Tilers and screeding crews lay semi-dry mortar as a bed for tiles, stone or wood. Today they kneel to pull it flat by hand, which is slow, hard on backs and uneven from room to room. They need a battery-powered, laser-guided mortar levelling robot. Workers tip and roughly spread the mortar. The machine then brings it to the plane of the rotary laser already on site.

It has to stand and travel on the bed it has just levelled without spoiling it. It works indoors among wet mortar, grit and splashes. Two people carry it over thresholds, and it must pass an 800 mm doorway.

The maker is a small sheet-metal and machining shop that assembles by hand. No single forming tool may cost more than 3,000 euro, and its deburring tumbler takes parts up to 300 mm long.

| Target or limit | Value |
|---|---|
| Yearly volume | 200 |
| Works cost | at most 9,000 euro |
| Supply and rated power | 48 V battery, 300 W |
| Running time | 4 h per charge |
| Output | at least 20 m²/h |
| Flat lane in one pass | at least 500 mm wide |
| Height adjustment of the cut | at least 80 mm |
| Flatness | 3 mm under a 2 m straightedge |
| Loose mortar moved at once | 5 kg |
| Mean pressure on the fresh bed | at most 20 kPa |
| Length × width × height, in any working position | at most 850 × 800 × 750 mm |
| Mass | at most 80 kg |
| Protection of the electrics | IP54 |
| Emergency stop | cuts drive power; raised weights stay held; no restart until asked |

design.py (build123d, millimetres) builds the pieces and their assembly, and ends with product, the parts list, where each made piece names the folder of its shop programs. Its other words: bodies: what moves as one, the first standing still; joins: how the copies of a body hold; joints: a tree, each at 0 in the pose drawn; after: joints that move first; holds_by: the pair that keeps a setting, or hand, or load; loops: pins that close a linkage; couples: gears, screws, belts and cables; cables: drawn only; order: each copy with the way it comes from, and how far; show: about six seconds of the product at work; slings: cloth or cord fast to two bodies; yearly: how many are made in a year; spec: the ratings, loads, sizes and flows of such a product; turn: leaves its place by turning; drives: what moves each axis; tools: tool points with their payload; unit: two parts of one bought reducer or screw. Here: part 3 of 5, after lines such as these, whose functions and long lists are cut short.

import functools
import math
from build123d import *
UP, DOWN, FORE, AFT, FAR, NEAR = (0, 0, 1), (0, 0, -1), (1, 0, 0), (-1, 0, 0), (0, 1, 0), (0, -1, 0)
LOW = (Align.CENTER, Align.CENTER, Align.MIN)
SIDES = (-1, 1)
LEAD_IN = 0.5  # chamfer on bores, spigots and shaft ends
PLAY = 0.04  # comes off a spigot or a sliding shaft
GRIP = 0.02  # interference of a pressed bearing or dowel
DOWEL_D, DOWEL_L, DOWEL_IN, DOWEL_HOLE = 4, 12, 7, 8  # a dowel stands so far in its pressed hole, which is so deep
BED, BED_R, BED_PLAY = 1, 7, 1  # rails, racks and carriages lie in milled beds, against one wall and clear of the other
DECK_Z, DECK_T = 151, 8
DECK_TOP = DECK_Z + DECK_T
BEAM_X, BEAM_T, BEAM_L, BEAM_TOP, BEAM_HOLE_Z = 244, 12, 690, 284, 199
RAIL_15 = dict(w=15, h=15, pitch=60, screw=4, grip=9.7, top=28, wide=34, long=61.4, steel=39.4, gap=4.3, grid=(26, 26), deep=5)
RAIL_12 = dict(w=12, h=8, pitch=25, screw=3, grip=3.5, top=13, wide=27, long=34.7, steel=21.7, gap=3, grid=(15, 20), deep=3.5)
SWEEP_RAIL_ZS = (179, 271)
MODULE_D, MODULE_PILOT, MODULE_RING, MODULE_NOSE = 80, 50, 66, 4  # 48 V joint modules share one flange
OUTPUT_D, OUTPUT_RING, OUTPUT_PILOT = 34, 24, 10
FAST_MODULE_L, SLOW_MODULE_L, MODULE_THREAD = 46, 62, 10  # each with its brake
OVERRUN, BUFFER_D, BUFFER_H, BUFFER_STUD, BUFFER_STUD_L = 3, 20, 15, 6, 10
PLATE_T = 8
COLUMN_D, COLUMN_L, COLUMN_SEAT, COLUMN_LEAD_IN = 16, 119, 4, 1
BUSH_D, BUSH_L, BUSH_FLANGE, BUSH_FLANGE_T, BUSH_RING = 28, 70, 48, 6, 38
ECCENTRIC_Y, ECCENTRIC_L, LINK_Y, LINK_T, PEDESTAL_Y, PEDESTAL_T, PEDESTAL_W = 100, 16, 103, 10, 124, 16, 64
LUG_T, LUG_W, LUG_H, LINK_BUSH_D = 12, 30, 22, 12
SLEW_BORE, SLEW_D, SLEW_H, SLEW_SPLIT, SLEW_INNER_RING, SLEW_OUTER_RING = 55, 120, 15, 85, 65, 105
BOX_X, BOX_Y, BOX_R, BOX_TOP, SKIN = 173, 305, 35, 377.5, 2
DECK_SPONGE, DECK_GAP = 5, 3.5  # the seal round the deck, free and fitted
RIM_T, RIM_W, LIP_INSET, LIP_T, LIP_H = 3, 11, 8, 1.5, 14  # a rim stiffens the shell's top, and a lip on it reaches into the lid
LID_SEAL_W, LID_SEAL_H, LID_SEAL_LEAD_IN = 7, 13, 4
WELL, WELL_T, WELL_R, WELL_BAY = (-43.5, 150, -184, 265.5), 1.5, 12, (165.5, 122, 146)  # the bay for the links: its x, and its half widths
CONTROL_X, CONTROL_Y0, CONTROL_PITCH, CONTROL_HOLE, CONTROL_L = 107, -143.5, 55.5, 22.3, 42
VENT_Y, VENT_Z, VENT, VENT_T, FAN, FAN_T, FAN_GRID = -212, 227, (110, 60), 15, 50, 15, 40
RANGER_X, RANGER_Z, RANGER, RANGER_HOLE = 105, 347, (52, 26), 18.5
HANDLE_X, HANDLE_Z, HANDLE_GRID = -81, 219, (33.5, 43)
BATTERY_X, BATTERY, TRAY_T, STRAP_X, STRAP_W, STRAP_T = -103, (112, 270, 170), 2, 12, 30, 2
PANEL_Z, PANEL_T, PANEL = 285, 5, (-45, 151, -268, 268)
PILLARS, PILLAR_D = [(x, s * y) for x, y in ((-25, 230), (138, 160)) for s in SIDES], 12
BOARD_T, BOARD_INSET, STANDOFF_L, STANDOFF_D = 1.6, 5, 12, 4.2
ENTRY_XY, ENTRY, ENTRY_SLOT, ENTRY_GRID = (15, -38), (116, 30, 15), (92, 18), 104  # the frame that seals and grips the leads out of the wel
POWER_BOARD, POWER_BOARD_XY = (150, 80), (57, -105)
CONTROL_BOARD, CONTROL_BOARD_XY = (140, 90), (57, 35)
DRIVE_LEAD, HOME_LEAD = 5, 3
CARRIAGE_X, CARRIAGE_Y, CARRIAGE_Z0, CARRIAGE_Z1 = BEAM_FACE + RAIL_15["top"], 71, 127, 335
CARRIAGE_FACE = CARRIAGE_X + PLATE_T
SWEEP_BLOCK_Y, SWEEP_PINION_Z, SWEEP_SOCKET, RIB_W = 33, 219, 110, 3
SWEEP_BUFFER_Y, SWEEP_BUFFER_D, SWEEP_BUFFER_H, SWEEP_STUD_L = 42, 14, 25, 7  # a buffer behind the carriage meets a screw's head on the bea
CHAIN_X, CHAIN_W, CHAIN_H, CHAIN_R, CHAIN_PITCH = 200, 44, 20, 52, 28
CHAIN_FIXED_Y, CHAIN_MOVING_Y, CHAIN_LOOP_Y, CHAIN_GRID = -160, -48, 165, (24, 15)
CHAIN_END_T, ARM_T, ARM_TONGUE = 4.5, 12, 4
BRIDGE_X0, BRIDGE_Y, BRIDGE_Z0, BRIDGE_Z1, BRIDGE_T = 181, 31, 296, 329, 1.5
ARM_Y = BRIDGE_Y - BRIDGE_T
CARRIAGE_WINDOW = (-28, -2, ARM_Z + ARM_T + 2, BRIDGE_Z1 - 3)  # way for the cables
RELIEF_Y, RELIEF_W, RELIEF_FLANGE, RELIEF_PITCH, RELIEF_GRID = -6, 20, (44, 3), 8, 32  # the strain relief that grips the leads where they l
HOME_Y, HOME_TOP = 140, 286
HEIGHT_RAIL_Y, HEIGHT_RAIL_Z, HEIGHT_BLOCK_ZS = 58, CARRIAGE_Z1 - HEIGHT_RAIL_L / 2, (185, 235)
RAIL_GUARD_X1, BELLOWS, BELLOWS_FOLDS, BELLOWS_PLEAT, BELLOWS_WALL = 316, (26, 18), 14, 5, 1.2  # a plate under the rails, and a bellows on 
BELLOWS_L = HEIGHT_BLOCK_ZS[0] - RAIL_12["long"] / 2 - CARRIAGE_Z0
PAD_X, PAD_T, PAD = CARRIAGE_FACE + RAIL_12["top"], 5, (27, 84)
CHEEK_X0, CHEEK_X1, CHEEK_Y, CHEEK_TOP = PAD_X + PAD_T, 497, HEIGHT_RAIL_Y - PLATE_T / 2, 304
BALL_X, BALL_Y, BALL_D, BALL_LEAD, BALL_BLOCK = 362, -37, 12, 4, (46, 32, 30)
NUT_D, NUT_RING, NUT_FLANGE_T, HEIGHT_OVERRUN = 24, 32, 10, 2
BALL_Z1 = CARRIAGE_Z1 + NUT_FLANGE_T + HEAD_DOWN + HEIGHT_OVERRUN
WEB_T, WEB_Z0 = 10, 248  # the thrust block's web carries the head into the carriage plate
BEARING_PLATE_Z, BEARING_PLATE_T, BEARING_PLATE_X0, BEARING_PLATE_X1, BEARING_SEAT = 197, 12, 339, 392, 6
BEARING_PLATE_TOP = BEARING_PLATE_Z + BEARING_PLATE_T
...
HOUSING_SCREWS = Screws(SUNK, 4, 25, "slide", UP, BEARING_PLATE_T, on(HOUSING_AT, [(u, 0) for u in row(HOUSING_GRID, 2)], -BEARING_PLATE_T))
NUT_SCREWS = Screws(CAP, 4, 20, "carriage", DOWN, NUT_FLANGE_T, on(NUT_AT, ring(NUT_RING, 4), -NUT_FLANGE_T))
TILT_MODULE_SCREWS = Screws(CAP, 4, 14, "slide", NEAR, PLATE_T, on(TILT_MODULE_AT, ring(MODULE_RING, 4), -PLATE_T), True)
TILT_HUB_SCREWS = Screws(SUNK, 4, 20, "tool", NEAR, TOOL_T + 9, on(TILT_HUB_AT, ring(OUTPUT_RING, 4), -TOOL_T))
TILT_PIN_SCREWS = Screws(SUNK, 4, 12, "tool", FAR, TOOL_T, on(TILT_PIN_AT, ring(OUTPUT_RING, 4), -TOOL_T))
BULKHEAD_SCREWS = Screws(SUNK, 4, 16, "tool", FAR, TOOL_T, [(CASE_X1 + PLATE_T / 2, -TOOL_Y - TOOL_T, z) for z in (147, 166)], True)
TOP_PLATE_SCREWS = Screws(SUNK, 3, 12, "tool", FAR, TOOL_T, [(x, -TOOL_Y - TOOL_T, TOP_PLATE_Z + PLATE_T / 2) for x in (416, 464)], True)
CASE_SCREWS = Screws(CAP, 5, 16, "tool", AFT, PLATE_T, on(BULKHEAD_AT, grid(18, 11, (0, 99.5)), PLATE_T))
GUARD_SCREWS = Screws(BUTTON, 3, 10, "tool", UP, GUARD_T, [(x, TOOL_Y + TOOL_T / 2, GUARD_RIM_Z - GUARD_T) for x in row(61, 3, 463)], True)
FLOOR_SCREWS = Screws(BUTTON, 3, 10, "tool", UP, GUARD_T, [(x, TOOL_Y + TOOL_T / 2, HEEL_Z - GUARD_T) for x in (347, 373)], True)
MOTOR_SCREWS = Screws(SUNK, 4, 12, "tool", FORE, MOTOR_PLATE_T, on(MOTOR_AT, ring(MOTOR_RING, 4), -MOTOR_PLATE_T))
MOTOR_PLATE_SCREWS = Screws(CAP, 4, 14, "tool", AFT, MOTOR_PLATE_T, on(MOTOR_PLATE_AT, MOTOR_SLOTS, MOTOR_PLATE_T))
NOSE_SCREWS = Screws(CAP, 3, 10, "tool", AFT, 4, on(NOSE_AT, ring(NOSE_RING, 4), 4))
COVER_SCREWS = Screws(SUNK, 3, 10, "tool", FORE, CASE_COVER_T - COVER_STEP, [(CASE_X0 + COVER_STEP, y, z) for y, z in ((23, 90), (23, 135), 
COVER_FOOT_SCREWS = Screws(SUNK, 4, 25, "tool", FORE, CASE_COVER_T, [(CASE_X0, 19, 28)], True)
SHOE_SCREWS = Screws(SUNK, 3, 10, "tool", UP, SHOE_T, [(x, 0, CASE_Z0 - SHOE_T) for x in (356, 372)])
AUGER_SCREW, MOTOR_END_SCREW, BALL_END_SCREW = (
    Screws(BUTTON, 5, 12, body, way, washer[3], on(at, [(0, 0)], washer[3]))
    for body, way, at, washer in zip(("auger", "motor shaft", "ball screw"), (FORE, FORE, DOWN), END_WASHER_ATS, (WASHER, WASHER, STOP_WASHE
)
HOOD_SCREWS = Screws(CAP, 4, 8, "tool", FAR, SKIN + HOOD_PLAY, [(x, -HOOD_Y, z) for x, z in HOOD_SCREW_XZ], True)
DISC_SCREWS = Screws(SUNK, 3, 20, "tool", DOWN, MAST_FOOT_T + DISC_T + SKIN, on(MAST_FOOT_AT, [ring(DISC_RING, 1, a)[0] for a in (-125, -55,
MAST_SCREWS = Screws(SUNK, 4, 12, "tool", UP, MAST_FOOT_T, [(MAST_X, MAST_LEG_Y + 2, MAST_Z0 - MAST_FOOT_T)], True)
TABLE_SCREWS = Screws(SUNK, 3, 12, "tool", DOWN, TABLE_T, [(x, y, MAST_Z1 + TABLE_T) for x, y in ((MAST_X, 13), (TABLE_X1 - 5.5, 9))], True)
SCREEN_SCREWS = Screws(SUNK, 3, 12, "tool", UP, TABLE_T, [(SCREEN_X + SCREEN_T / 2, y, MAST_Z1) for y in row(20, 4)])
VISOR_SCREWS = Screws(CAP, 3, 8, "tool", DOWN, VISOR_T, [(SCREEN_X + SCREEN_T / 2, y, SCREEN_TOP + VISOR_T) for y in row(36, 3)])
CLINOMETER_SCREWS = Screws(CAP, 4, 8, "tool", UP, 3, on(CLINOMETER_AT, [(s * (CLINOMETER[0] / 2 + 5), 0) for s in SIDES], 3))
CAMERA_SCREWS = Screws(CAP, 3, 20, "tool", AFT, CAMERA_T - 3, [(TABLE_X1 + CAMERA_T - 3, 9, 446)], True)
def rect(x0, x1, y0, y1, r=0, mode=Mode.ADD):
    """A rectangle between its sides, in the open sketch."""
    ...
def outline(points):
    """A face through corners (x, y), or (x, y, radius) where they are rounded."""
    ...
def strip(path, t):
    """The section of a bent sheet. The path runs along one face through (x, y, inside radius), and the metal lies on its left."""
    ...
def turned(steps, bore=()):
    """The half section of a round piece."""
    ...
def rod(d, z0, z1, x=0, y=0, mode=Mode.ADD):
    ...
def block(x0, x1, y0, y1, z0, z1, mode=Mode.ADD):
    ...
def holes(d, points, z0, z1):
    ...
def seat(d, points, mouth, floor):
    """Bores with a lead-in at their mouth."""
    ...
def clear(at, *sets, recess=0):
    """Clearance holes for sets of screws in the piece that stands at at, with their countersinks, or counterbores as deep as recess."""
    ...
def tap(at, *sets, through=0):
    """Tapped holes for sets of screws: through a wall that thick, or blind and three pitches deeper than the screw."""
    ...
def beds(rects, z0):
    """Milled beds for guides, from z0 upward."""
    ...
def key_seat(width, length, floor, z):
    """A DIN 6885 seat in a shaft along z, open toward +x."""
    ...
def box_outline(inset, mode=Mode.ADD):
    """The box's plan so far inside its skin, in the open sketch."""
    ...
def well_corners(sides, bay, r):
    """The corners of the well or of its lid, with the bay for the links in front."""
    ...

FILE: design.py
def make_pillar():
    with BuildPart() as pillar:
        rod(PILLAR_D, 0, PANEL_Z - DECK_TOP)
        tap(Pos(*PILLARS[0], DECK_TOP), PILLAR_SCREWS, PANEL_SCREWS)
    return pillar.part


def make_panel():
    with BuildPart() as panel:
        with BuildSketch():
            add(outline(well_corners(PANEL, [v + 1.5 for v in WELL_BAY], 8)))
            with Locations(ENTRY_XY):
                RectangleRounded(*ENTRY_SLOT, 4, mode=Mode.SUBTRACT)
        extrude(amount=PANEL_T)
        holes(STANDOFF_D, [p[:2] for p in STANDOFFS], 0, PANEL_T)
        clear(PANEL_AT, PANEL_SCREWS)
        tap(PANEL_AT, UNIT_SCREWS, ENTRY_SCREWS, through=PANEL_T)
    return panel.part


def board(size):
    with BuildPart() as laminate:
        Box(*size, BOARD_T, align=LOW)
        holes(3.2, board_holes(size), 0, BOARD_T)
    return laminate.part


def make_power_board():
    return board(POWER_BOARD)


def make_control_board():
    return board(CONTROL_BOARD)


# ================================================================ sweep carriage and height slide
RIB_Z = SWEEP_RAIL_ZS[1] + RAIL_15["wide"] / 2
CARRIAGE_BACK_BEDS = [(-CARRIAGE_Y - 2 * BED_R, CARRIAGE_Y + 2 * BED_R, z0, z1) for z0, z1 in ((CARRIAGE_Z0 - BED_R, RIB_Z), (RIB_Z + RIB_W, CARRIAGE_Z1 + BED_R))]
CARRIAGE_FRONT_BEDS = [(-HEIGHT_RAIL_Y - RAIL_12["w"] / 2, HEIGHT_RAIL_Y + RAIL_12["w"] / 2, CARRIAGE_Z0 - 2 * BED_R, CARRIAGE_Z1 + 2 * BED_R)]


def make_carriage_plate():
    """Faced on both sides. The ribs that are left locate the upper sweep carriages and both height rails."""
    with BuildPart() as plate:
        with BuildSketch(Plane.XY.offset(-BED)):
            rect(-CARRIAGE_Y, CARRIAGE_Y, CARRIAGE_Z0, CARRIAGE_Z1, 3)
            rect(*CARRIAGE_WINDOW, 6, Mode.SUBTRACT)
        extrude(amount=PLATE_T + 2 * BED)
        beds(CARRIAGE_BACK_BEDS, -BED)
        beds(CARRIAGE_FRONT_BEDS, PLATE_T)
        seat(MODULE_PILOT, [(0, SWEEP_PINION_Z)], PLATE_T, 0)
        clear(CARRIAGE_AT, SWEEP_BLOCK_SCREWS, recess=PLATE_T)
        clear(CARRIAGE_AT, SWEEP_MODULE_SCREWS, ARM_SCREWS, BALL_BLOCK_SCREWS)
        tap(CARRIAGE_AT, HEIGHT_RAIL_SCREWS, through=PLATE_T)
        tap(CARRIAGE_AT, RAIL_GUARD_SCREWS)
        holes(BUFFER_STUD, [(s * SWEEP_BUFFER_Y, SWEEP_PINION_Z) for s in SIDES], 0, PLATE_T)  # tapped for the buffers
    return plate.part


def make_rail_guard():
    with BuildPart() as guard:
        with BuildSketch():
            rect(CARRIAGE_X, RAIL_GUARD_X1, -CARRIAGE_Y, CARRIAGE_Y, 2)
        extrude(amount=-GUARD_T)
        clear(RAIL_GUARD_AT, RAIL_GUARD_SCREWS)
    return guard.part


def make_chain_arm():
    x1, y0 = CHAIN_X + CHAIN_W / 2, CHAIN_MOVING_Y - 14
    with BuildPart() as arm:
        with BuildSketch():
            add(outline([(BRIDGE_X0, y0, 3), (x1, y0, 3), (x1, -ARM_Y, 6), (CARRIAGE_X, -ARM_Y), (CARRIAGE_X, ARM_Y), (BRIDGE_X0, ARM_Y)]))
            with Locations((CHAIN_X, RELIEF_Y)):
                RectangleRounded(RELIEF_W + 0.6, RELIEF_W + 0.6, 3, mode=Mode.SUBTRACT)
        extrude(amount=ARM_T)
        block(BRIDGE_X0, CARRIAGE_X, y0, -ARM_Y, ARM_TONGUE, ARM_T, Mode.SUBTRACT)
        clear(ARM_AT, CHAIN_MOVING_SCREWS)
        tap(ARM_AT, RELIEF_SCREWS, through=ARM_T)
        tap(ARM_AT, ARM_SCREWS, BRIDGE_SCREWS)
    return arm.part


BRIDGE_PATH = mirrored([(BRIDGE_Y, BRIDGE_Z0), (BRIDGE_Y, BRIDGE_Z1, BRIDGE_T)])


def make_bridge_cover():
    with BuildPart() as cover:
        extrude(strip(BRIDGE_PATH, BRIDGE_T), amount=CARRIAGE_X - BRIDGE_X0 - 0.5)
        clear(BRIDGE_AT, BRIDGE_SCREWS)
    return cover.part


def make_belt_guard():
    def round_the_belt(wall):
        big, small = 15.2 + wall, 10.8 + wall
        lean = math.asin((big - small) / HEIGHT_BELT_SPAN)
        run = [(x + r * math.sin(lean), r * math.cos(lean)) for x, r in ((0, big), (HEIGHT_BELT_SPAN, small))]
        with BuildSketch() as hull:
            Circle(big)
            with Locations((HEIGHT_BELT_SPAN, 0)):
                Circle(small)
            Polygon(*[(x, -y) for x, y in run], *run[::-1], align=None)
        return hull.sketch

    with BuildPart() as guard:
        extrude(round_the_belt(BELT_GUARD_WALL), amount=BELT_GUARD_H + BELT_GUARD_WALL)
        with BuildSketch():
            with Locations((HEIGHT_BELT_SPAN / 2, 0)):
                SlotCenterToCenter(2 * BELT_GUARD_EARS[1][1], 8, rotation=90)
        extrude(amount=BELT_GUARD_EAR_H)
        extrude(round_the_belt(0), amount=BELT_GUARD_H, mode=Mode.SUBTRACT)
        clear(BELT_GUARD_AT, BELT_GUARD_SCREWS)
    return guard.part


HOUSING_X0, HOUSING_X1, HOUSING_Z0 = BALL_X - BALL_BLOCK[0] / 2, BALL_X + BALL_BLOCK[0] / 2, CARRIAGE_Z1 - BALL_BLOCK[2]
WEB_SIDE = (BALL_BLOCK[1] - WEB_T) / 2


def thrust_outline():
    return outline([(CARRIAGE_FACE, WEB_Z0), (CARRIAGE_FACE + 10, WEB_Z0, 4), (HOUSING_X0 - 7, HOUSING_Z0, 8), (HOUSING_X1, HOUSING_Z0), (HOUSING_X1, CARRIAGE_Z1), (CARRIAGE_FACE, CARRIAGE_Z1)])


def make_thrust_block():
    """A bracket in one piece: the seat of the ball nut, on a deep web. Its underside is the slide's upper stop."""
    bore = NUT_D + 0.5  # the nut finds its own place on the screw before it is tightened
    with BuildPart() as bracket:
        extrude(thrust_outline(), amount=BALL_BLOCK[1])
        for z in (0, WEB_SIDE + WEB_T):
            block(CARRIAGE_FACE, HOUSING_X0, WEB_Z0, CARRIAGE_Z1, z, z + WEB_SIDE, Mode.SUBTRACT)
        with Locations(along((BALL_X, CARRIAGE_Z1, BALL_BLOCK[1] / 2), NEAR)):
            Cylinder(bore / 2, BALL_BLOCK[2], align=LOW, mode=Mode.SUBTRACT)
            Cone(bore / 2 + LEAD_IN, bore / 2, LEAD_IN, align=LOW, mode=Mode.SUBTRACT)
        tap(BALL_BLOCK_AT, BALL_BLOCK_SCREWS, NUT_SCREWS, HEAD_CLIP_SCREW)
    return bracket.part


def make_slide_pad():
    with BuildPart() as pad:
        with BuildSketch():
            RectangleRounded(*PAD, 2)
        extrude(amount=PAD_T)
        clear(PAD_ATS[0], HEIGHT_BLOCK_SCREWS, PAD_SCREWS)
    return pad.part


def make_cheek():
    """Its rear edge is milled, square to its faces and true to the pilot, for it sets the pad on the carriages."""
    z0, z1, belly = HEIGHT_BLOCK_ZS[0] - 15, HEIGHT_BLOCK_ZS[1] + 15, BEARING_PLATE_Z - 3
    with BuildPart() as cheek:
        with BuildSketch():
            add(outline([(CHEEK_X0, z0), (335, z0, 8), (370, belly, 10), (CHEEK_X1, belly, 35), (CHEEK_X1, CHEEK_TOP, 4), (465, CHEEK_TOP, 20), (405, TILT_Z + 44, 25), (365, z1, 10), (CHEEK_X0, z1)]))
        extrude(amount=PLATE_T)
        seat(MODULE_PILOT, [(TILT_X, TILT_Z)], PLATE_T, 0)
        holes(TILT_STOP_D - GRIP, [(TILT_X + TILT_STOP_R, TILT_Z)], 0, PLATE_T)
        clear(CHEEK_ATS[0], TILT_MODULE_SCREWS, BEARING_PLATE_SCREWS)
        tap(CHEEK_ATS[0], SLIDE_CLIP_SCREW, through=PLATE_T)
        tap(CHEEK_ATS[0], PAD_SCREWS)
    return cheek.part


# The servo slides to tighten its belt. Its slots: width, places, and depth from the plate's underside
SERVO_SPOTS = grid(SERVO_GRID, SERVO_GRID, (BALL_X, SERVO_Y))
SERVO_SLOTS = [(SERVO_PILOT + 0.3, [(BALL_X, SERVO_Y)], BEARING_PLATE_T), (METRIC[3][3] + 0.5, SERVO_SPOTS, SERVO_RECESS), (METRIC[3][1], SERVO_SPOTS, BEARING_PLATE_T)]
THRUST_SHOULDER_D = 23  # it touches the outer rings only, and clears the tab washer


def servo_slots(width, spots):
    with BuildSketch() as slots:
        with Locations(*spots):
            SlotCenterToCenter(2 * BELT_SETTING, width, rotation=90)
    return slots.sketch


def make_bearing_plate():
    """It joins the cheeks, and carries the ball screw's bearings and the servo."""
    with BuildPart() as plate:
        block(BEARING_PLATE_X0, BEARING_PLATE_X1, -CHEEK_Y, CHEEK_Y, 0, BEARING_PLATE_T)
        seat(BEARINGS["6000"][1], [(BALL_X, BALL_Y)], BEARING_PLATE_T, BEARING_PLATE_T - BEARING_SEAT)
        holes(THRUST_SHOULDER_D, [(BALL_X, BALL_Y)], 0, BEARING_PLATE_T)
        for width, spots, depth in SERVO_SLOTS:
            extrude(servo_slots(width, spots), amount=depth, mode=Mode.SUBTRACT)
        clear(BEARING_PLATE_AT, HOUSING_SCREWS)
        tap(BEARING_PLATE_AT, BELT_GUARD_SCREWS, through=BEARING_PLATE_T)
        tap(BEARING_PLATE_AT, BEARING_PLATE_SCREWS)
    return plate.part


def make_bearing_housing():
    """It is centred on the lower bearing, and clamps both outer rings on the plate."""
    with BuildPart() as housing:
        with BuildSketch():
            RectangleRounded(*BALL_BLOCK[:2], 4)
        extrude(amount=HOUSING_T)
        seat(BEARINGS["6000"][1], [(0, 0)], 0, BALL_BEARINGS_L - BEARING_SEAT)
        holes(THRUST_SHOULDER_D, [(0, 0)], 0, HOUSING_T)
        tap(HOUSING_AT, HOUSING_SCREWS, through=HOUSING_T)
    return housing.part


# ================================================================ tilting tool frame
TILT_GAP = TOOL_Y - CHEEK_Y - MODULE_NOSE
TILT_HUB_STEPS = [(OUTPUT_PILOT - PLAY, -3, 0), (OUTPUT_D, 0, TILT_GAP), (OUTPUT_PILOT - PLAY, TILT_GAP, TILT_GAP + 2.5)]
TILT_PIN_STEPS = [*TILT_HUB_STEPS[:2], (19, TILT_GAP, TILT_GAP + 2), (BEARINGS["6002"][0] - 0.02, TILT_GAP + 2, TILT_GAP + 12)]
TILT_CAP_STEPS, TILT_CAP_BORE = [(MODULE_PILOT - PLAY, -2, 0), (MODULE_D - 2, 0, 9)], [(BEARINGS["6002"][1] - GRIP, -2, 7), (27, 7, 9)]


def make_tilt_hub():
    with BuildPart() as hub:
        revolve(turned(TILT_HUB_STEPS), Axis.Z)
        clear(TILT_HUB_AT, TILT_HUB_SCREWS)
    return hub.part


def make_tilt_pin():
    with BuildPart() as pin:
        revolve(turned(TILT_PIN_STEPS), Axis.Z)
        tap(TILT_PIN_AT, TILT_PIN_SCREWS, through=TILT_GAP)
    return pin.part


def make_tilt_cap():
    with BuildPart() as cap:
        revolve(turned(TILT_CAP_STEPS, TILT_CAP_BORE), Axis.Z)
        tap(TILT_CAP_AT, TILT_MODULE_SCREWS, through=9)
    return cap.part


def make_near_tool_plate():
    top, heel, toe = HOOD_Z1 - SKIN, CASE_X1 + PLATE_T, GUARD_X1 - 3
    with BuildPart() as plate:
        with BuildSketch():
            add(outline([(HEEL_X, HEEL_Z, 3), (heel, HEEL_Z, 3), (heel, GUARD_RIM_Z), (toe, GUARD_RIM_Z, 2), (toe, GUARD_RIM_Z + 16, 6), (500, 185, 20), (500, 300, 30), (TOP_PLATE_X1, top, 3), (TOP_PLATE_X0, top, 3), (TOP_PLATE_X0, 300, 20), (340, 240, 10), (HEEL_X, 160, 20)]))
        extrude(amount=TOOL_T)
        holes(OUTPUT_PILOT, [(TILT_X, TILT_Z)], 0, TOOL_T)
        holes(TILT_STOP_HOLE, [(TILT_X + TILT_STOP_R, TILT_Z)], 0, TOOL_T)  # the stop pin meets its wall at 3.4 degrees
        holes(5.5, [(333, 129.5), (362, 129.5)], 0, TOOL_T)
        clear(NEAR_TOOL_AT, TILT_PIN_SCREWS, BULKHEAD_SCREWS, TOP_PLATE_SCREWS)
        tap(NEAR_TOOL_AT, HOOD_SCREWS, through=TOOL_T)
        tap(NEAR_TOOL_AT, GUARD_SCREWS, FLOOR_SCREWS)
    return plate.part


def make_far_tool_plate():
    with BuildPart() as plate:
        add(make_near_tool_plate())
        mirror(about=Plane.XY, mode=Mode.REPLACE)
    return plate.part


def make_top_plate():
    with BuildPart() as plate:
        block(TOP_PLATE_X0, TOP_PLATE_X1, -TOOL_Y, TOOL_Y, 0, PLATE_T)
        holes(MAST_HOLE, [(MAST_X, 0)], 0, PLATE_T)
        tap(TOP_PLATE_AT, DISC_SCREWS, CLINOMETER_SCREWS, MOTOR_CLIP_SCREW, through=PLATE_T)
        tap(TOP_PLATE_AT, TOP_PLATE_SCREWS)
    return plate.part


def make_bulkhead():
    notch = CASE_Y + 1
    with BuildPart() as plate:
        with BuildSketch():
            add(outline(mirrored([(30, 87, 4), (TOOL_Y, 130), (TOOL_Y, CASE_Z1 - 2), (notch, CASE_Z1 - 2, 2), (notch, MOTOR_PLATE_Z0 - MOTOR_SETTING - 1, 3)])))
        extrude(amount=PLATE_T)
        clear(BULKHEAD_AT, CASE_SCREWS)
        tap(BULKHEAD_AT, BULKHEAD_SCREWS)
    return plate.part


SHOE_RISE = (CASE_Y - 1 - SHOE_FLAT) * math.tan(math.radians(SHOE_ANGLE))
SHOE_PATH = mirrored([(CASE_Y - 1, CASE_Z0 + SHOE_RISE), (SHOE_FLAT, CASE_Z0, 4)])


def case_outline():
    return outline(mirrored([(SHOE_FLAT - 1.5, CASE_Z0), (CASE_Y, CASE_Z0 + SHOE_RISE + 1.5), (CASE_Y, CASE_Z1, 3)]))


def belt_room():
    """Its walls stand less than a tooth's height behind the belt, which so can't jump."""
    with BuildSketch() as room:
        with Locations((0, (AUGER_Z + MOTOR_Z + MOTOR_SETTING) / 2)):
            SlotCenterToCenter(MOTOR_Z + MOTOR_SETTING - AUGER_Z, CASE_POCKET, rotation=90)
    return room.sketch

def make_belt_case():
    depth, t = CASE_FLOOR - CASE_SPLIT, CASE_X1 - CASE_SPLIT
    with BuildPart() as case:
        extrude(case_outline(), amount=t)
        extrude(belt_room(), amount=depth, mode=Mode.SUBTRACT)
        seat(BEARINGS["6905"][1], [(0, AUGER_Z)], t, depth + CASE_LIP)
        holes(36, [(0, AUGER_Z)], depth, t)
        holes(MOTOR_HOLE, [(0, MOTOR_Z)], depth, t)
        holes(DOWEL_D - GRIP, DOWELS, 0, DOWEL_HOLE)
        with Locations(*[along((s * CASE_Y, z, 13), (-s, 0, 0)) for s in SIDES for z in (27, 71)]):
            Cylinder(2.75, 3, align=LOW, mode=Mode.SUBTRACT)
        tap(CASE_AT, CASE_SCREWS, through=CASE_WALL)
        tap(CASE_AT, MOTOR_PLATE_SCREWS, NOSE_SCREWS, COVER_SCREWS, COVER_FOOT_SCREWS, SHOE_SCREWS)
    return case.part


def make_belt_cover():
    """Closed at the back. It slides over the rear bearing and two dowels, and is bedded in flange sealant."""
    with BuildPart() as cover:
        extrude(case_outline(), amount=CASE_COVER_T)
        seat(BEARINGS["6003"][1], [(0, AUGER_Z)], CASE_COVER_T, CASE_COVER_T - BEARINGS["6003"][2] - 0.2)
        holes(30, [(0, AUGER_Z)], COVER_WALL, CASE_COVER_T)
        holes(DOWEL_D + GRIP, DOWELS, CASE_COVER_T - DOWEL_HOLE, CASE_COVER_T)
        block(-CASE_Y, CASE_Y, COVER_STEP_Z, CASE_Z1, 0, COVER_STEP, Mode.SUBTRACT)
        clear(CASE_COVER_AT, COVER_SCREWS, COVER_FOOT_SCREWS)
    return cover.part


def make_motor_plate():
    with BuildPart() as plate:
        with BuildSketch():
            rect(-CASE_Y, CASE_Y, MOTOR_PLATE_Z0, MOTOR_PLATE_Z1, 3)
            with Locations(*MOTOR_SLOTS):
                SlotCenterToCenter(2 * MOTOR_SETTING, METRIC[MOTOR_PLATE_SCREWS.d][1], rotation=90, mode=Mode.SUBTRACT)
        extrude(amount=MOTOR_PLATE_T)
        holes(MOTOR_PILOT, [(0, MOTOR_Z)], 0, MOTOR_PLATE_T)
        clear(MOTOR_PLATE_AT, MOTOR_SCREWS)
    return plate.part


NOSE_RECESS, NOSE_WALL = FRONT_BEARING_X + BEARINGS["6905"][2] - CASE_X1, NOSE_L - 1.5
NOSE_STEPS = [(NOSE_FLANGE, 0, 4), (NOSE_D, 4, NOSE_L)]
NOSE_BORE = [(BEARINGS["6905"][1], 0, NOSE_RECESS), (SEAL[1], NOSE_RECESS, NOSE_WALL), (SEAL[0] + 2 * LABYRINTH, NOSE_WALL, NOSE_L)]


def make_seal_nose():
    """It is centred on the front bearing and clamps it. The seal lies behind its front wall."""
    with BuildPart() as nose:
        revolve(turned(NOSE_STEPS, NOSE_BORE), Axis.Z)
        clear(NOSE_AT, NOSE_SCREWS)
    return nose.part


JOURNAL_Z, SEAL_SEAT_Z, COLLAR_Z = FRONT_BEARING_X + 0.3 - AUGER_X0, CASE_X1 + NOSE_RECESS - AUGER_X0, CASE_X1 + NOSE_L + LABYRINTH - AUGER_X0
SPINDLE_L, AUGER_SCREW_Z, AUGER_FLAT = COLLAR_Z + COLLAR_L, COLLAR_Z + COLLAR_L / 2, (8, AUGER_D / 2 - 1)  # the flat's length, and its distance from the axis
SPINDLE_STEPS = [(BEARINGS["6003"][0], 0.3, JOURNAL_Z), (BEARINGS["6905"][0] + GRIP / 2, JOURNAL_Z, SEAL_SEAT_Z), (SEAL[0], SEAL_SEAT_Z, COLLAR_Z), (COLLAR_D, COLLAR_Z, SPINDLE_L)]
AUGER_STEPS = [(AUGER_D - SOCKET_PLAY, SPINDLE_L - SOCKET_L, SPINDLE_L), (AUGER_D, SPINDLE_L, AUGER_X1 - AUGER_X0)]
AUGER_KEY = (5, 14, BEARINGS["6003"][0] / 2 - 3, BELT_X - AUGER_X0 + 1)
COLLAR_SCREWS = [(FORE, AUGER_FLAT[1]), (FAR, (AUGER_D - SOCKET_PLAY) / 2)]  # each set screw's way out of the spindle, and where its tip bears


def make_spindle():
    with BuildPart() as spindle:
        revolve(turned(SPINDLE_STEPS), Axis.Z)
        seat(AUGER_D, [(0, 0)], SPINDLE_L, SPINDLE_L - SOCKET_L)
        key_seat(*AUGER_KEY)
        with Locations(*[along((0, 0, AUGER_SCREW_Z), way) for way, _ in COLLAR_SCREWS]):
            Cylinder(2.5, COLLAR_D, align=LOW, mode=Mode.SUBTRACT)
        tap(AUGER_AT, AUGER_SCREW)
    return spindle.part


def make_auger_shaft():
    """With its flights it is the wear part: two set screws free it, and it draws out forward.
    The flights are butt welded into one helix and fillet welded to it; then it is straightened, and the rim is turned true to the stub."""
    with BuildPart() as shaft:
        revolve(turned(AUGER_STEPS), Axis.Z)
        block(AUGER_FLAT[1], AUGER_D, -AUGER_D, AUGER_D, AUGER_SCREW_Z - AUGER_FLAT[0] / 2, AUGER_SCREW_Z + AUGER_FLAT[0] / 2, Mode.SUBTRACT)
    return shaft.part


def helicoid(r0, r1, z0, z1, turn, start=0):
    """A band of a left-handed screw about z, between two radii and, where it crosses +x, two heights."""
    with BuildPart() as band:
        with BuildSketch(Plane.XZ) as section:
            rect(r0, r1, z0, z1)
        with BuildLine():
            Helix(AUGER_PITCH, AUGER_PITCH * turn / 360, r1, lefthand=True)
        sweep(section.sketch, is_frenet=True)
    return band.part.moved(Pos(0, 0, AUGER_PITCH * start / 360) * Rot(0, 0, -start)) if start else band.part


def flight_sector(radius, turn):
    with BuildPart() as sector:
        add(helicoid(FLIGHT_BORE_R, radius, -FLIGHT_T / 2, FLIGHT_T / 2, turn))
        for end in (Plane.XZ, Plane.XZ.rotated((0, 0, 180 - turn))):
            split(bisect_by=end.offset(ROOT_GAP / 2))
    return sector.part


def make_flight():
    return flight_sector(AUGER_R, FLIGHT_TURN)


def make_first_flight():
    return flight_sector(AUGER_FIRST_R, FIRST_TURN)


def make_shoe():
    with BuildPart() as shoe:
        extrude(strip(SHOE_PATH, SHOE_T), amount=CASE_X1 - CASE_X0)
        clear(SHOE_AT, SHOE_SCREWS)
    return shoe.part


GUARD_PATH = mirrored([(TOOL_Y + TOOL_T, GUARD_RIM_Z), (GUARD_Y + 8, GUARD_RIM_Z, GUARD_T), (GUARD_Y, GUARD_Z + GUARD_T, GUARD_T)])


def make_auger_guard():
    with BuildPart() as guard:
        extrude(strip(GUARD_PATH, GUARD_T), amount=GUARD_X1 - GUARD_AT.position.X)
        clear(GUARD_AT, GUARD_SCREWS)
    return guard.part


def make_hood_floor():
    (notch_x, notch_y), x1, y0, y1 = FLOOR_NOTCH, CASE_X1 - 0.5, CASE_Y + 0.5, TOOL_Y + TOOL_T + 0.5
    with BuildPart() as floor:
        extrude(outline([(HEEL_X, notch_y, 2), (notch_x, notch_y, 3), (notch_x, y0, 1), (x1, y0, 1), (x1, y1, 1), (HEEL_X, y1, 2)]), amount=GUARD_T)
        clear(HOOD_FLOOR_ATS[1], FLOOR_SCREWS)
    return floor.part


HOOD_PATH = [(HOOD_X1, HOOD_Z0), (HOOD_X1, HOOD_KNEE_Z, HOOD_R - SKIN), (HOOD_CREASE_X, HOOD_Z1, SKIN), (HOOD_X0 + HOOD_CHAMFER, HOOD_Z1, SKIN), (HOOD_X0 + 2, HOOD_Z1 - HOOD_CHAMFER + 2)]


def make_hood_wrap():
    with BuildPart() as wrap:
        extrude(strip(HOOD_PATH, SKIN), amount=HOOD_Y - SKIN, both=True)
        with Locations(HOOD_WRAP_AT.inverse() * RANGER_ATS[2]):
            Cylinder(RANGER_HOLE / 2, 2 * SKIN, mode=Mode.SUBTRACT)
        with Locations(HOOD_WRAP_AT.inverse() * DISC_AT):
            Cylinder(MAST_HOLE / 2, 2 * SKIN, mode=Mode.SUBTRACT)
        clear(HOOD_WRAP_AT, DISC_SCREWS)
    return wrap.part


def make_hood_side():
    rim = [(*p[:2], p[2] + SKIN) if len(p) > 2 else p for p in HOOD_PATH[:-1]]
    with BuildPart() as cheek:
        extrude(outline([*rim, (HOOD_X0, HOOD_Z1 - HOOD_CHAMFER), (HOOD_X0, HOOD_Z0 + 9, 2), (HOOD_X0 + 9, HOOD_Z0, 2)]), amount=SKIN)
        clear(HOOD_SIDE_ATS[0], HOOD_SCREWS)
    return cheek.part


# ================================================================ laser pickup
def disc_outline():
    with BuildSketch() as disc:
        Circle(DISC_D / 2)
        rect(DISC_FLAT, DISC_D, -DISC_D, DISC_D, mode=Mode.SUBTRACT)
        Circle(MAST_HOLE / 2, mode=Mode.SUBTRACT)
    return disc.sketch


def make_sensor_disc():
    with BuildPart() as disc:
        extrude(disc_outline(), amount=DISC_T)
        holes(MAST_HOLE + 5, [(0, 0)], 0, DISC_T)  # room for the grommet's lip
        clear(DISC_AT, DISC_SCREWS)
    return disc.part


def make_mast_foot():
    with BuildPart() as foot:
        with BuildSketch():
            add(disc_outline())
            with BuildLine(mode=Mode.PRIVATE) as arcs:
                for start in (22, 112, 202, 292):
                    CenterArc((0, 0), 21, start, 46)
            for arc in arcs.edges():
                SlotArc(arc, 9, mode=Mode.SUBTRACT)
        extrude(amount=MAST_FOOT_T)
        clear(MAST_FOOT_AT, DISC_SCREWS, MAST_SCREWS)
    return foot.part


def make_mast():
    with BuildPart() as mast:
        with BuildSketch():
            add(outline(mirrored([(MAST_LEG_Y - 6, MAST_Z1 - 14, 8), (MAST_LEG_Y - 6, MAST_Z0), (MAST_LEG_Y + 10, MAST_Z0), (MAST_LEG_Y + 10, MAST_Z0 + 5), (MAST_LEG_Y + 4, MAST_Z0 + 18, 10), (MAST_LEG_Y, MAST_Z1)])))
        extrude(amount=PLATE_T)
        tap(MAST_AT, MAST_SCREWS, TABLE_SCREWS)
    return mast.part


def make_sensor_table():
    with BuildPart() as table:
        extrude(outline([(TABLE_X0, -45, 1), (TABLE_X1, -27, 1), (TABLE_X1, 27, 1), (TABLE_X0, 45, 1)]), amount=TABLE_T)
        clear(TABLE_AT, TABLE_SCREWS, SCREEN_SCREWS)
    return table.part


def make_screen():
    with BuildPart() as screen:
        block(-SCREEN_Y, SCREEN_Y, MAST_Z1 + TABLE_T, SCREEN_TOP, 0, SCREEN_T)
        tap(SCREEN_AT, SCREEN_SCREWS, VISOR_SCREWS)
    return screen.part


def make_visor():
    with BuildPart() as visor:
        with BuildSketch():
            rect(-1, VISOR_L, -SCREEN_Y - 1, SCREEN_Y + 1, 2)
        extrude(amount=VISOR_T)
        clear(VISOR_AT, VISOR_SCREWS)
    return visor.part


def make_camera_bracket():
    with BuildPart() as bracket:
        extrude(outline([(TABLE_X1, MAST_Z1), (TABLE_X1 - 11, MAST_Z1), (TABLE_X1 - 22, 418, 3), (TABLE_X1 - 18, 407), (TABLE_X1, 407)]), amount=CAMERA_W)
        holes(5.5, [(TABLE_X1 - 10, 427)], 0, CAMERA_W)
        tap(CAMERA_BRACKET_AT, TABLE_SCREWS, CAMERA_SCREWS)
    return bracket.part


# ================================================================ bought parts
def socket(across, top, depth):
    with BuildSketch(Plane.XY.offset(top)) as hexagon:
        RegularPolygon(across / 2, 6, major_radius=False)
    extrude(hexagon.sketch, amount=-depth, mode=Mode.SUBTRACT)


@functools.cache
def make_screw(kind, d, length):
    _, _, cap, _, button, key = METRIC[d]
    head = {
        CAP: [(d / 2, 0), (cap / 2, 0), (cap / 2, 0.9 * d), (0.45 * cap, d), (0, d)],
        BUTTON: [(d / 2, 0), (button / 2, 0), (button / 2, 0.08 * d), (0.4 * button, 0.33 * d), (0.22 * button, 0.55 * d), (0, 0.55 * d)],
        SUNK: [(d / 2, -0.62 * d), (1.12 * d, 0), (0, 0)],
    }[kind]
    with BuildPart() as screw:
        with BuildSketch(Plane.XZ):
            Polygon((0, -length), (0.39 * d, -length), (d / 2, 0.11 * d - length), *head, align=None)
        revolve(axis=Axis.Z)
        socket(key if kind == CAP else 0.6 * d, head[-1][1], 0.4 * d)
    return screw.part


def screws(piece):
    return [place * make_screw(s.kind, s.d, s.length) for s in Screws.sets if s.piece == piece for place in s.places()]


def make_tube(outside, inside, z0, z1):
    with BuildPart() as tube:
        rod(outside, z0, z1)
        if inside:
            holes(inside, [(0, 0)], z0, z1)
    return tube.part


def make_inner_ring(size):
    bore, _, width, race = BEARINGS[size]
    return make_tube(race, bore, 0, width)


def make_outer_ring(size):
    _, outside, width, race = BEARINGS[size]
    return make_tube(outside, race + 0.4, 0, width)


def rail_section(rail, play=0):
    w, h = rail["w"] / 2 + play, rail["h"]
    return outline(mirrored([(w, 0), (w, 0.45 * h), (0.75 * w + play, 0.58 * h), (0.75 * w + play, 0.68 * h), (w, 0.8 * h), (w, 0.93 * h + play), (w - 0.07 * h, h + play)]))


def make_rail(rail, length):
    with BuildPart() as bar:
        with BuildSketch(Plane.YZ):
            add(rail_section(rail))
        extrude(amount=length / 2, both=True)
        spots = [(x, 0) for x in rail_holes(rail, length)]
        holes(rail["screw"] + 0.5, spots, 0, rail["h"])
        holes(METRIC[rail["screw"]][2] + 0.5, spots, rail["grip"], rail["h"])
    return bar.part


def make_rail_block(rail):
    with BuildPart() as carriage:
        block(-rail["steel"] / 2, rail["steel"] / 2, -rail["wide"] / 2, rail["wide"] / 2, rail["gap"], rail["top"])
        block(-rail["long"] / 2, rail["long"] / 2, 0.5 - rail["wide"] / 2, rail["wide"] / 2 - 0.5, rail["gap"], rail["top"] - 1)  # end caps with wipers
        with BuildSketch(Plane.YZ):
            add(rail_section(rail, 0.05))
        extrude(amount=rail["long"], both=True, mode=Mode.SUBTRACT)
        holes(rail["screw"], grid(*rail["grid"]), rail["top"] - rail["deep"], rail["top"])
    return carriage.part


def make_module_case(length):
    with BuildPart() as case:
        revolve(turned([(MODULE_PILOT - PLAY, -2, 0), (MODULE_D, 0, 11), (MODULE_D - 3, 11, length - 8), (MODULE_D, length - 8, length - 1), (MODULE_D - 14, length - 1, length)]), Axis.Z)
        block(MODULE_D / 2 - 3, MODULE_D / 2 + 6, -7, 7, length - 15, length - 5)  # keyed socket for power and CAN
        holes(OUTPUT_D + 0.2, [(0, 0)], -2, 10)
        holes(4, ring(MODULE_RING, 4), 0, MODULE_THREAD)
    return case.part


def make_module_output():
    with BuildPart() as flange:
        rod(OUTPUT_D, -MODULE_NOSE, 9.9)
        holes(OUTPUT_PILOT, [(0, 0)], -MODULE_NOSE, 3 - MODULE_NOSE)
        holes(4, ring(OUTPUT_RING, 4), -MODULE_NOSE, 8 - MODULE_NOSE)
    return flange.part


def make_slew_outer():
    with BuildPart() as race:
        revolve(turned([(SLEW_D, 0, SLEW_H)], [(SLEW_SPLIT + 0.2, 0, SLEW_H)]), Axis.Z)
        clear(SLEW_AT, SLEW_OUTER_SCREWS, recess=6)
    return race.part


def make_slew_inner():
    with BuildPart() as race:
        revolve(turned([(SLEW_SPLIT, 0, SLEW_H)], [(SLEW_BORE, 0, SLEW_H)]), Axis.Z)
        tap(SLEW_AT, SLEW_INNER_SCREWS, through=SLEW_H)
    return race.part


def make_ball_bush():
    with BuildPart() as bush:
        revolve(turned([(BUSH_FLANGE, 0, BUSH_FLANGE_T), (BUSH_D - 0.02, BUSH_FLANGE_T, BUSH_L)], [(COLUMN_D + 0.04, 0, BUSH_L)]), Axis.Z)
        holes(4.5, ring(BUSH_RING, 4), 0, BUSH_FLANGE_T)
    return bush.part


def make_link_bush():
    with BuildPart() as bush:
        rod(18, -1, 0)
        rod(LINK_BUSH_D, 0, LINK_T - 1)
        holes(10.06, [(0, 0)], -1, LINK_T)
    return bush.part


def make_link_pin():
    """Shoulder screw ISO 7379, 10 x 12 with M8."""
    with BuildPart() as pin:
        with BuildSketch(Plane.XZ):
            thread = [(0, -13), (3.25, -13), (4, -12.25), (4, -2.8), (3.125, -2.8), (3.125, 0)]
            shoulder = [(4.7, 0), (5, 0.3), (5, 10), (4.7, 10), (4.7, 12)]
            head = [(8, 12), (8, 18.36), (7.36, 19), (0, 19)]
            Polygon(*thread, *shoulder, *head, align=None)
        revolve(axis=Axis.Z)
        socket(5, 19, 4.2)
    return pin.part


def make_buffer():
    with BuildPart() as buffer:
        rod(BUFFER_D, 0, BUFFER_H)
        fillet(buffer.edges().sort_by(Axis.Z)[-1], 2)
        rod(BUFFER_STUD, -BUFFER_STUD_L, 0)
    return buffer.part


def make_sweep_buffer():
    with BuildPart() as buffer:
        rod(SWEEP_BUFFER_D, 0, SWEEP_BUFFER_H)
        rod(BUFFER_STUD, -SWEEP_STUD_L, 0)
        socket(5, SWEEP_BUFFER_H, 4)
    return buffer.part

def bellows_form(inset):
    """The bellows as a solid: its outside, or its inside at the cloth's inset."""
    with BuildPart() as form:
        for k in range(2 * BELLOWS_FOLDS + 1):
            dip = inset + BELLOWS_PLEAT * (k % 2)
            with BuildSketch(Plane.YZ.offset(k * BELLOWS_L / (2 * BELLOWS_FOLDS))):
                rect(dip - BELLOWS[0] / 2, BELLOWS[0] / 2 - dip, BED + 0.2, BELLOWS[1] - dip)
        loft(ruled=True)
    return form.part


def make_bellows():
    """Its ends are bonded to the rail guard and to the lower carriage."""
    with BuildPart() as bellows:
        add(bellows_form(0))
        add(bellows_form(BELLOWS_WALL), mode=Mode.SUBTRACT)
    return bellows.part


def make_key(width, length):
    with BuildPart() as key:
        with BuildSketch(Plane.YZ):
            SlotOverall(length, width, rotation=90)
        extrude(amount=width)
    return key.part


TAB_FLOOR = 4 - SHAFT_FLAT  # the pulley's flat runs on through the thread, as the slot for the washer's tab


def make_ball_screw():
    end = HEIGHT_BELT_Z - 4.5 - BALL_BEARING_Z
    with BuildPart() as screw:
        revolve(turned([(8, end, -LOCK_THREAD_L), (BEARINGS["6000"][0], -LOCK_THREAD_L, BALL_BEARINGS_L), (BALL_D, BALL_BEARINGS_L, BALL_Z1 - BALL_BEARING_Z)]), Axis.Z)
        block(TAB_FLOOR, BALL_D, -BALL_D, BALL_D, end, -LOCK_THREAD_L, Mode.SUBTRACT)
        block(TAB_FLOOR, BALL_D, -TAB_W / 2 - 0.05, TAB_W / 2 + 0.05, end, 1, Mode.SUBTRACT)
        tap(BALL_SCREW_AT, BALL_END_SCREW)  # its washer is the slide's lower stop
    return screw.part


def make_ball_nut():
    with BuildPart() as nut:
        rod(40, -NUT_FLANGE_T, 0)
        block(-20, 20, -15, 15, -NUT_FLANGE_T, 0, Mode.INTERSECT)
        rod(NUT_D - 0.02, 0, BALL_BLOCK[2])
        holes(BALL_D + 0.1, [(0, 0)], -NUT_FLANGE_T, BALL_BLOCK[2])
        holes(4.5, ring(NUT_RING, 4), -NUT_FLANGE_T, 0)
    return nut.part


def make_tab_washer():
    """MB0. Its inner tab lies in the screw's slot, and one outer tab is bent into a slot of the nut."""
    t = TAB_WASHER_T
    with BuildPart() as washer:
        with BuildSketch(Plane.XZ):
            Polygon((5.05, 0), (7.2, 0), (10.5, 1.5), (10.1, 1.5 + t), (6.9, t), (5.05, t), align=None)
        revolve(axis=Axis.Z)
        with PolarLocations(10, 9, 20):
            Box(5, 3, 10, mode=Mode.SUBTRACT)
        block(8.6, 11, -2.5, 2.5, 0, 4, Mode.SUBTRACT)
        block(7.6, 8.6, 0.1 - TAB_W / 2, TAB_W / 2 - 0.1, t, t + 3)
        block(TAB_FLOOR + 0.05, 6, -TAB_W / 2, TAB_W / 2, 0, t)
    return washer.part


def make_lock_nut():
    with BuildPart() as nut:
        rod(13.5, 0, 1)
        rod(18, 1, 4)
        with PolarLocations(9, 4):
            Box(3, 3, 20, mode=Mode.SUBTRACT)
        holes(10, [(0, 0)], 0, 8)
    return nut.part


SERVO_SOCKET = (SERVO_W / 2 + 8, 0, SERVO_L - 11)


def make_servo():
    motor, brake = 58, 93  # where each ends; the encoder follows
    x, _, z = SERVO_SOCKET
    with BuildPart() as case:
        for z0, z1 in ((0, motor - 1), (motor, brake)):
            with BuildSketch(Plane.XY.offset(z0)):
                RectangleRounded(SERVO_W, SERVO_W, 5)
            extrude(amount=z1 - z0)
        rod(SERVO_W - 2, 0, SERVO_L)
        block(0, x, -8, 8, z - 7, z + 7)  # keyed socket for phases, brake and encoder
        rod(SERVO_PILOT - PLAY, -2, 0)
        holes(5.1, [(0, 0)], -2, 20)
        holes(3, grid(SERVO_GRID, SERVO_GRID), 0, 5)
    return case.part


def make_servo_shaft():
    """Drawn about the belt's middle, with its flat toward +x."""
    with BuildPart() as shaft:
        rod(5, -4.5, BEARING_PLATE_TOP + 19.9 - HEIGHT_BELT_Z)
        block(2.5 - SHAFT_FLAT, 3, -3, 3, -4.5, 6, Mode.SUBTRACT)
    return shaft.part


def make_auger_motor():
    with BuildPart() as case:
        revolve(turned([(MOTOR_PILOT - PLAY, -3, 0), (MOTOR_D, 0, 50), (MOTOR_D - 4, 50, 54), (MOTOR_D, 54, MOTOR_L)]), Axis.Z)
        holes(MOTOR_SHAFT_D + 0.1, [(0, 0)], -3, 20)
        holes(4, ring(MOTOR_RING, 4), 0, MODULE_THREAD)
    return case.part


def make_motor_shaft():
    shoulder = MOTOR_HUB_X - MOTOR_AT.position.X
    end = END_WASHER_ATS[1].position.X + 0.3 - MOTOR_AT.position.X
    with BuildPart() as shaft:
        rod(MOTOR_SHAFT_D, end, 19.9)
        rod(18, shoulder, -3.5)
        tap(MOTOR_AT, MOTOR_END_SCREW)
        block(4, 9, -2.5, 2.5, end + 1, shoulder - 1)  # key
    return shaft.part


def pulley_radius(belt, teeth):
    return teeth * belt["pitch"] / (2 * math.pi)


def make_pulley(belt, teeth, bore, flanges=SIDES, hubs=(), recess=0):
    """Toothed pulley, with the belt's middle on z = 0 and a groove toward +x. hubs: (diameter, from z, to z). It has a keyway, or on a thin shaft a set screw."""
    r, half, far = pulley_radius(belt, teeth), belt["wide"] / 2 + 0.5, belt["wide"]
    with BuildPart() as pulley:
        with BuildSketch():
            Circle(r - belt["land"] - 0.02)
            with PolarLocations(r - belt["tip"] - 0.15, teeth):
                Polygon((0, -0.33 * belt["tooth"]), (belt["tip"], -0.72 * belt["tooth"]), (belt["tip"], 0.72 * belt["tooth"]), (0, 0.33 * belt["tooth"]), align=None, mode=Mode.SUBTRACT)
        extrude(amount=half, both=True)
        for s in flanges:
            rod(round(2 * r + 4), *sorted((s * half, s * (half + 1))))
        for hub in hubs:
            rod(*hub)
        holes(bore, [(0, 0)], -far, far)
        if recess:
            holes(WASHER[0] + 1, [(0, 0)], -far, recess - half - 1)
        if hubs:
            block(0, bore / 2 + 2.3, -2.52, 2.52, -far, far, Mode.SUBTRACT)
        else:
            with Locations(along((0, 0, 0), FORE)):
                Cylinder(1.5, r, align=LOW, mode=Mode.SUBTRACT)
    return pulley.part


def make_auger_pulley():
    """Flanged in front, and the motor's pulley behind, so that the belt slides on between the two."""
    return make_pulley(AUGER_BELT, 20, BEARINGS["6003"][0], [1], [(22, CASE_SPLIT - BELT_X, 0), (SEAL[0], 8, FRONT_BEARING_X - BELT_X)])


def make_motor_pulley():
    return make_pulley(AUGER_BELT, 20, MOTOR_SHAFT_D, [-1], [(MOTOR_HUB_D, 0, MOTOR_HUB_X - BELT_X)], MOTOR_RECESS)


def belt_line(belt, span, s, h=0.0):
    """The point s along a belt, counted from the back of the first pulley, and h outside its pitch line."""
    r1, r2 = (pulley_radius(belt, n) for n in belt["wheels"])
    lean = math.asin((r1 - r2) / span)
    run, wrap1, wrap2 = span * math.cos(lean), r1 * (math.pi / 2 + lean), r2 * (math.pi / 2 - lean)
    half = wrap1 + run + wrap2
    s = (s * 2 * half / (belt["teeth"] * belt["pitch"]) + half) % (2 * half) - half
    way, s = math.copysign(1, s), abs(s)
    if s < wrap1:
        return -(r1 + h) * math.cos(s / r1), way * (r1 + h) * math.sin(s / r1)
    if s < wrap1 + run:
        return (r1 + h) * math.sin(lean) + (s - wrap1) * math.cos(lean), way * ((r1 + h) * math.cos(lean) - (s - wrap1) * math.sin(lean))
    return span + (r2 + h) * math.cos((half - s) / r2), way * (r2 + h) * math.sin((half - s) / r2)


def make_belt(belt, span):
    r1, r2 = (pulley_radius(belt, n) + belt["back"] for n in belt["wheels"])
    lean = math.asin((r1 - r2) / span)
    a, b = (r1 * math.sin(lean), r1 * math.cos(lean)), (span + r2 * math.sin(lean), r2 * math.cos(lean))
    tooth = [(-0.5, belt["land"]), (-0.27, belt["tip"]), (0.27, belt["tip"]), (0.5, belt["land"])]
    with BuildPart() as loop:
        with BuildSketch():
            with BuildLine():
                Line(a, b)
                ThreePointArc(b, (span + r2, 0), (b[0], -b[1]))
                Line((b[0], -b[1]), (a[0], -a[1]))
                ThreePointArc((a[0], -a[1]), (-r1, 0), a)
            make_face()
            Polygon(*[belt_line(belt, span, k * belt["pitch"] + u * belt["tooth"], -h) for k in range(belt["teeth"]) for u, h in tooth][::-1], align=None, mode=Mode.SUBTRACT)
        extrude(amount=belt["wide"] / 2, both=True)
    return loop.part


def make_set_screw(d, length):
    with BuildPart() as screw:
        rod(d, -length, 0)
        socket(d / 2, 0, d / 2)
    return screw.part


def make_cable_chain():
    """Drawn as seen from the head, about the middle of its loop."""
    fixed, moving = CHAIN_FIXED_Y - CHAIN_LOOP_Y, CHAIN_MOVING_Y - CHAIN_LOOP_Y
    inner, outer, end = CHAIN_R - CHAIN_H / 2, CHAIN_R + CHAIN_H / 2, 14
    links = [Location((-k * CHAIN_PITCH, -CHAIN_R)) for k in range(1, int((-fixed - 22) / CHAIN_PITCH) + 1)]
    links += [Rot(0, 0, a) * Location((0, -CHAIN_R)) for a in range(0, 181, 30)]
    links += [Location((-k * CHAIN_PITCH, CHAIN_R)) * Rot(0, 0, 180) for k in range(1, int((CHAIN_LOOP_Y - 24) / CHAIN_PITCH) + 1)]
    with BuildPart() as chain:
        with BuildSketch():
            Circle(outer)
            Circle(inner, mode=Mode.SUBTRACT)
            rect(-outer, 0, -outer, outer, mode=Mode.SUBTRACT)
            rect(fixed - end, 0, -outer, -inner)
            rect(moving - end, 0, inner, outer)
            with Locations(*[at * Pos(CHAIN_PITCH / 2, CHAIN_H / 2 - 1) for at in links]):
                Rectangle(2.5, 12, mode=Mode.SUBTRACT)  # the links' joints
        extrude(amount=CHAIN_W / 2, both=True)
        block(fixed + end, 2 * outer, -outer, 0, 4 - CHAIN_W / 2, CHAIN_W / 2 - 4, Mode.SUBTRACT)
        block(moving + end, 2 * outer, 0, outer, 4 - CHAIN_W / 2, CHAIN_W / 2 - 4, Mode.SUBTRACT)
        block(fixed - end, fixed + end, 2 - outer, -inner, -7, 7, Mode.SUBTRACT)
        with BuildSketch():
            with Locations(*[at * Pos(0, s * (CHAIN_H / 2 - 1.8)) for at in links for s in SIDES]):
                Rectangle(13, 2.4)  # crossbars
        extrude(amount=CHAIN_W / 2 - 1, both=True)
        clear(CHAIN_AT, CHAIN_FIXED_SCREWS)
    return chain.part


def make_chain_end():
    half = CHAIN_W / 2 + 0.1
    with BuildPart() as bracket:
        block(-half - 1.2, half + 1.2, -14, 14, -CHAIN_END_T - CHAIN_H + 3, 0)
        block(-half, half, -14, 14, -CHAIN_END_T - CHAIN_H, 0.1 - CHAIN_END_T, Mode.SUBTRACT)
        holes(4, grid(*CHAIN_GRID), -CHAIN_END_T, 0)
    return bracket.part


def make_home_switch():
    with BuildPart() as switch:
        block(-5, 0, -20, 20, -39, -25)
        block(-19, 0, -10, 10, -39, -25)
        rod(18, -25, 0, -10)
        clear(Pos(BEAM_X, HOME_Y, HOME_TOP), HOME_SCREWS)
    return switch.part


def make_unit(length, width, height, finned=False):
    """A cased electric unit with two ears and a plug strip."""
    with BuildPart() as unit:
        with BuildSketch():
            RectangleRounded(length + 20, 16, 3)
        extrude(amount=3)
        with BuildSketch():
            RectangleRounded(length, width, 3)
        extrude(amount=height)
        block(6 - length / 2, length / 2 - 6, width / 2 - 9, width / 2, height - 9, height, Mode.SUBTRACT)
        if finned:
            with Locations(*[(0, y, height) for y in row(7, int(width / 7) - 3, -5)]):
                Box(length, 3.5, 12, mode=Mode.SUBTRACT)
        holes(4.5, [(s * (length / 2 + 5), 0) for s in SIDES], 0, 3)
    return unit.part


def make_battery():
    with BuildPart() as pack:
        Box(*BATTERY, align=LOW)
        fillet(pack.edges(), 4)
        block(30, 52, -115, -75, BATTERY[2], BATTERY[2] + 12)  # keyed socket for the load, the charger and the main switch
    return pack.part


def make_fan():
    with BuildPart() as fan:
        with BuildSketch():
            RectangleRounded(FAN, FAN, 4)
            Circle(FAN / 2 - 2, mode=Mode.SUBTRACT)
            Circle(11)
            with PolarLocations(17, 7):
                Rectangle(15, 3, rotation=20)
        extrude(amount=FAN_T)
        holes(4.5, grid(FAN_GRID, FAN_GRID), 0, FAN_T)
    return fan.part


def make_handle_plate():
    with BuildPart() as plate:
        with BuildSketch():
            RectangleRounded(124, 57, 14)
        extrude(amount=2)
        with BuildSketch(Plane.YZ):
            with Locations((3, 7.5)):
                Circle(7)
            rect(-4, 10, 1, 7.5)
        extrude(amount=62, both=True)
        with Locations(*[(x, 3, 9) for x in (-43, -23, 23, 43)]):
            Box(2, 16, 14, mode=Mode.SUBTRACT)
        with Locations(*[(s * 53, 0, 9) for s in SIDES]):
            Box(10, 14, 9, mode=Mode.SUBTRACT)
        with Locations(along((0, 3, 7.5), FORE)):
            Cylinder(3.6, 116, mode=Mode.SUBTRACT)
        holes(4.5, [(x, y) for x in row(HANDLE_GRID[0], 3) for y in row(HANDLE_GRID[1], 2)], 0, 2)
    return plate.part


def make_handle_bail():
    with BuildPart() as bail:
        with BuildLine(Plane.XY.offset(9)) as wire:
            FilletPolyline(*mirrored([(53, -1), (53, -9), (60, -19), (60, -56)]), radius=6)
        with BuildSketch(Plane(wire.wire() @ 0, z_dir=wire.wire() % 0)):
            Circle(3.5)
        sweep(path=wire.wire())
        with Locations(along((0, -56, 9), FORE)):
            Cylinder(8, 104)
        for s in SIDES:
            with Locations((s * 53, 1, 9)):
                Box(8, 8, 7.4)
        with Locations(along((0, 3, 7.5), FORE)):
            Cylinder(3.5, 114)
    return bail.part


def make_ranger():
    with BuildPart() as sensor:
        with BuildSketch():
            SlotOverall(*RANGER)
        extrude(amount=1.5)
        rod(18, -26, 0)
    return sensor.part


def make_nut(thread, across, height=-5):
    with BuildPart() as nut:
        with BuildSketch():
            RegularPolygon(across / 2, 6, major_radius=False)
            Circle(thread / 2, mode=Mode.SUBTRACT)
        extrude(amount=height)
    return nut.part


def control(profile, grip=False):
    """A 22 mm panel control: its barrel, and above the panel its outline as (radius, height)."""
    with BuildPart() as head:
        with BuildSketch(Plane.XZ):
            Polygon((0, -CONTROL_L), (10, -CONTROL_L), (10, -22), (11, -22), (11, 0), *profile, (0, profile[-1][1]), align=None)
        revolve(axis=Axis.Z)
        if grip:
            with BuildSketch(Plane.XZ.rotated((0, 0, 20))):  # a blade with an arched back
                with Locations((0, -21)):
                    Circle(48)
                rect(-14, 14, profile[-1][1] - 2, 30, mode=Mode.INTERSECT)
            extrude(amount=2.5, both=True)
    return head.part


def make_selector():
    return control([(15, 0), (15, 4), (14, 4.5), (14, 11), (12.5, 13)], grip=True)


def make_stop_button():
    return control([(14.5, 0), (14.5, 5), (13.5, 6), (13.5, 20), (15, 25), (19.5, 28), (19.5, 33), (17, 36), (9, 38)])


def make_beacon():
    return control([(25, 0), (25, 11), (23, 17), (17, 26), (16, 41), (15, 42)])


def make_start_bezel():
    return control([(15, 0), (15, 13), (14, 14)])


def make_lamp_base():
    return control([(25.5, 0), (25.5, 25)])


def make_lamp_dome():
    with BuildPart() as dome:
        with BuildSketch(Plane.XZ):
            with BuildLine():
                Polyline((0, 23), (0, 0), (25.5, 0))
                EllipticalCenterArc((0, 0), 25.5, 23, 0, arc_size=90)
            make_face()
        revolve(axis=Axis.Z)
    return dome.part


def make_grommet():
    r, bore = MAST_HOLE / 2, DRIVE_LEAD / 2
    with BuildPart() as grommet:
        with BuildSketch(Plane.XZ):
            Polygon((bore, 1.5), (bore, -MAST_FOOT_T - 2), (r - 0.5, -MAST_FOOT_T - 2), (r + 0.8, -MAST_FOOT_T), (r, -MAST_FOOT_T), (r, 0), (r + 1.5, 0), (r + 1.5, 1.5), align=None)
        revolve(axis=Axis.Z)
    return grommet.part


def make_edging(window, radius, t, lip=3):
    """A rubber U round a window in a plate that is t thick."""
    with BuildPart() as edging:
        for grow, z0, z1, mode in ((lip, -1, 0, Mode.ADD), (0, 0, t, Mode.ADD), (lip, t, t + 1, Mode.ADD), (-1, -1, t + 1, Mode.SUBTRACT)):
            with BuildSketch(Plane.XY.offset(z0)):
                rect(*(v + s * grow for v, s in zip(window, SIDES * 2)), radius + grow)
            extrude(amount=z1 - z0, mode=mode)
    return edging.part


def make_lid_seal():
    """It lies round the lip and presses outward on the lid's wall, which may so lift or sag; the lid's edge sinks into its foot. Its hollow is left out"""
    with BuildPart() as seal:
        with BuildSketch():
            box_outline(LIP_INSET - LID_SEAL_W)
        extrude(amount=LID_SEAL_H)
        chamfer(seal.edges().group_by(Axis.Z)[-1], LID_SEAL_LEAD_IN)
        with BuildSketch():
            box_outline(LIP_INSET)
        extrude(amount=LID_SEAL_H, mode=Mode.SUBTRACT)
    return seal.part


def make_deck_seal():
    with BuildPart() as seal:
        with BuildSketch():
            box_outline(SKIN + DECK_GAP - DECK_SPONGE)
            box_outline(SKIN + DECK_GAP, Mode.SUBTRACT)
        extrude(amount=DECK_T)
    return seal.part
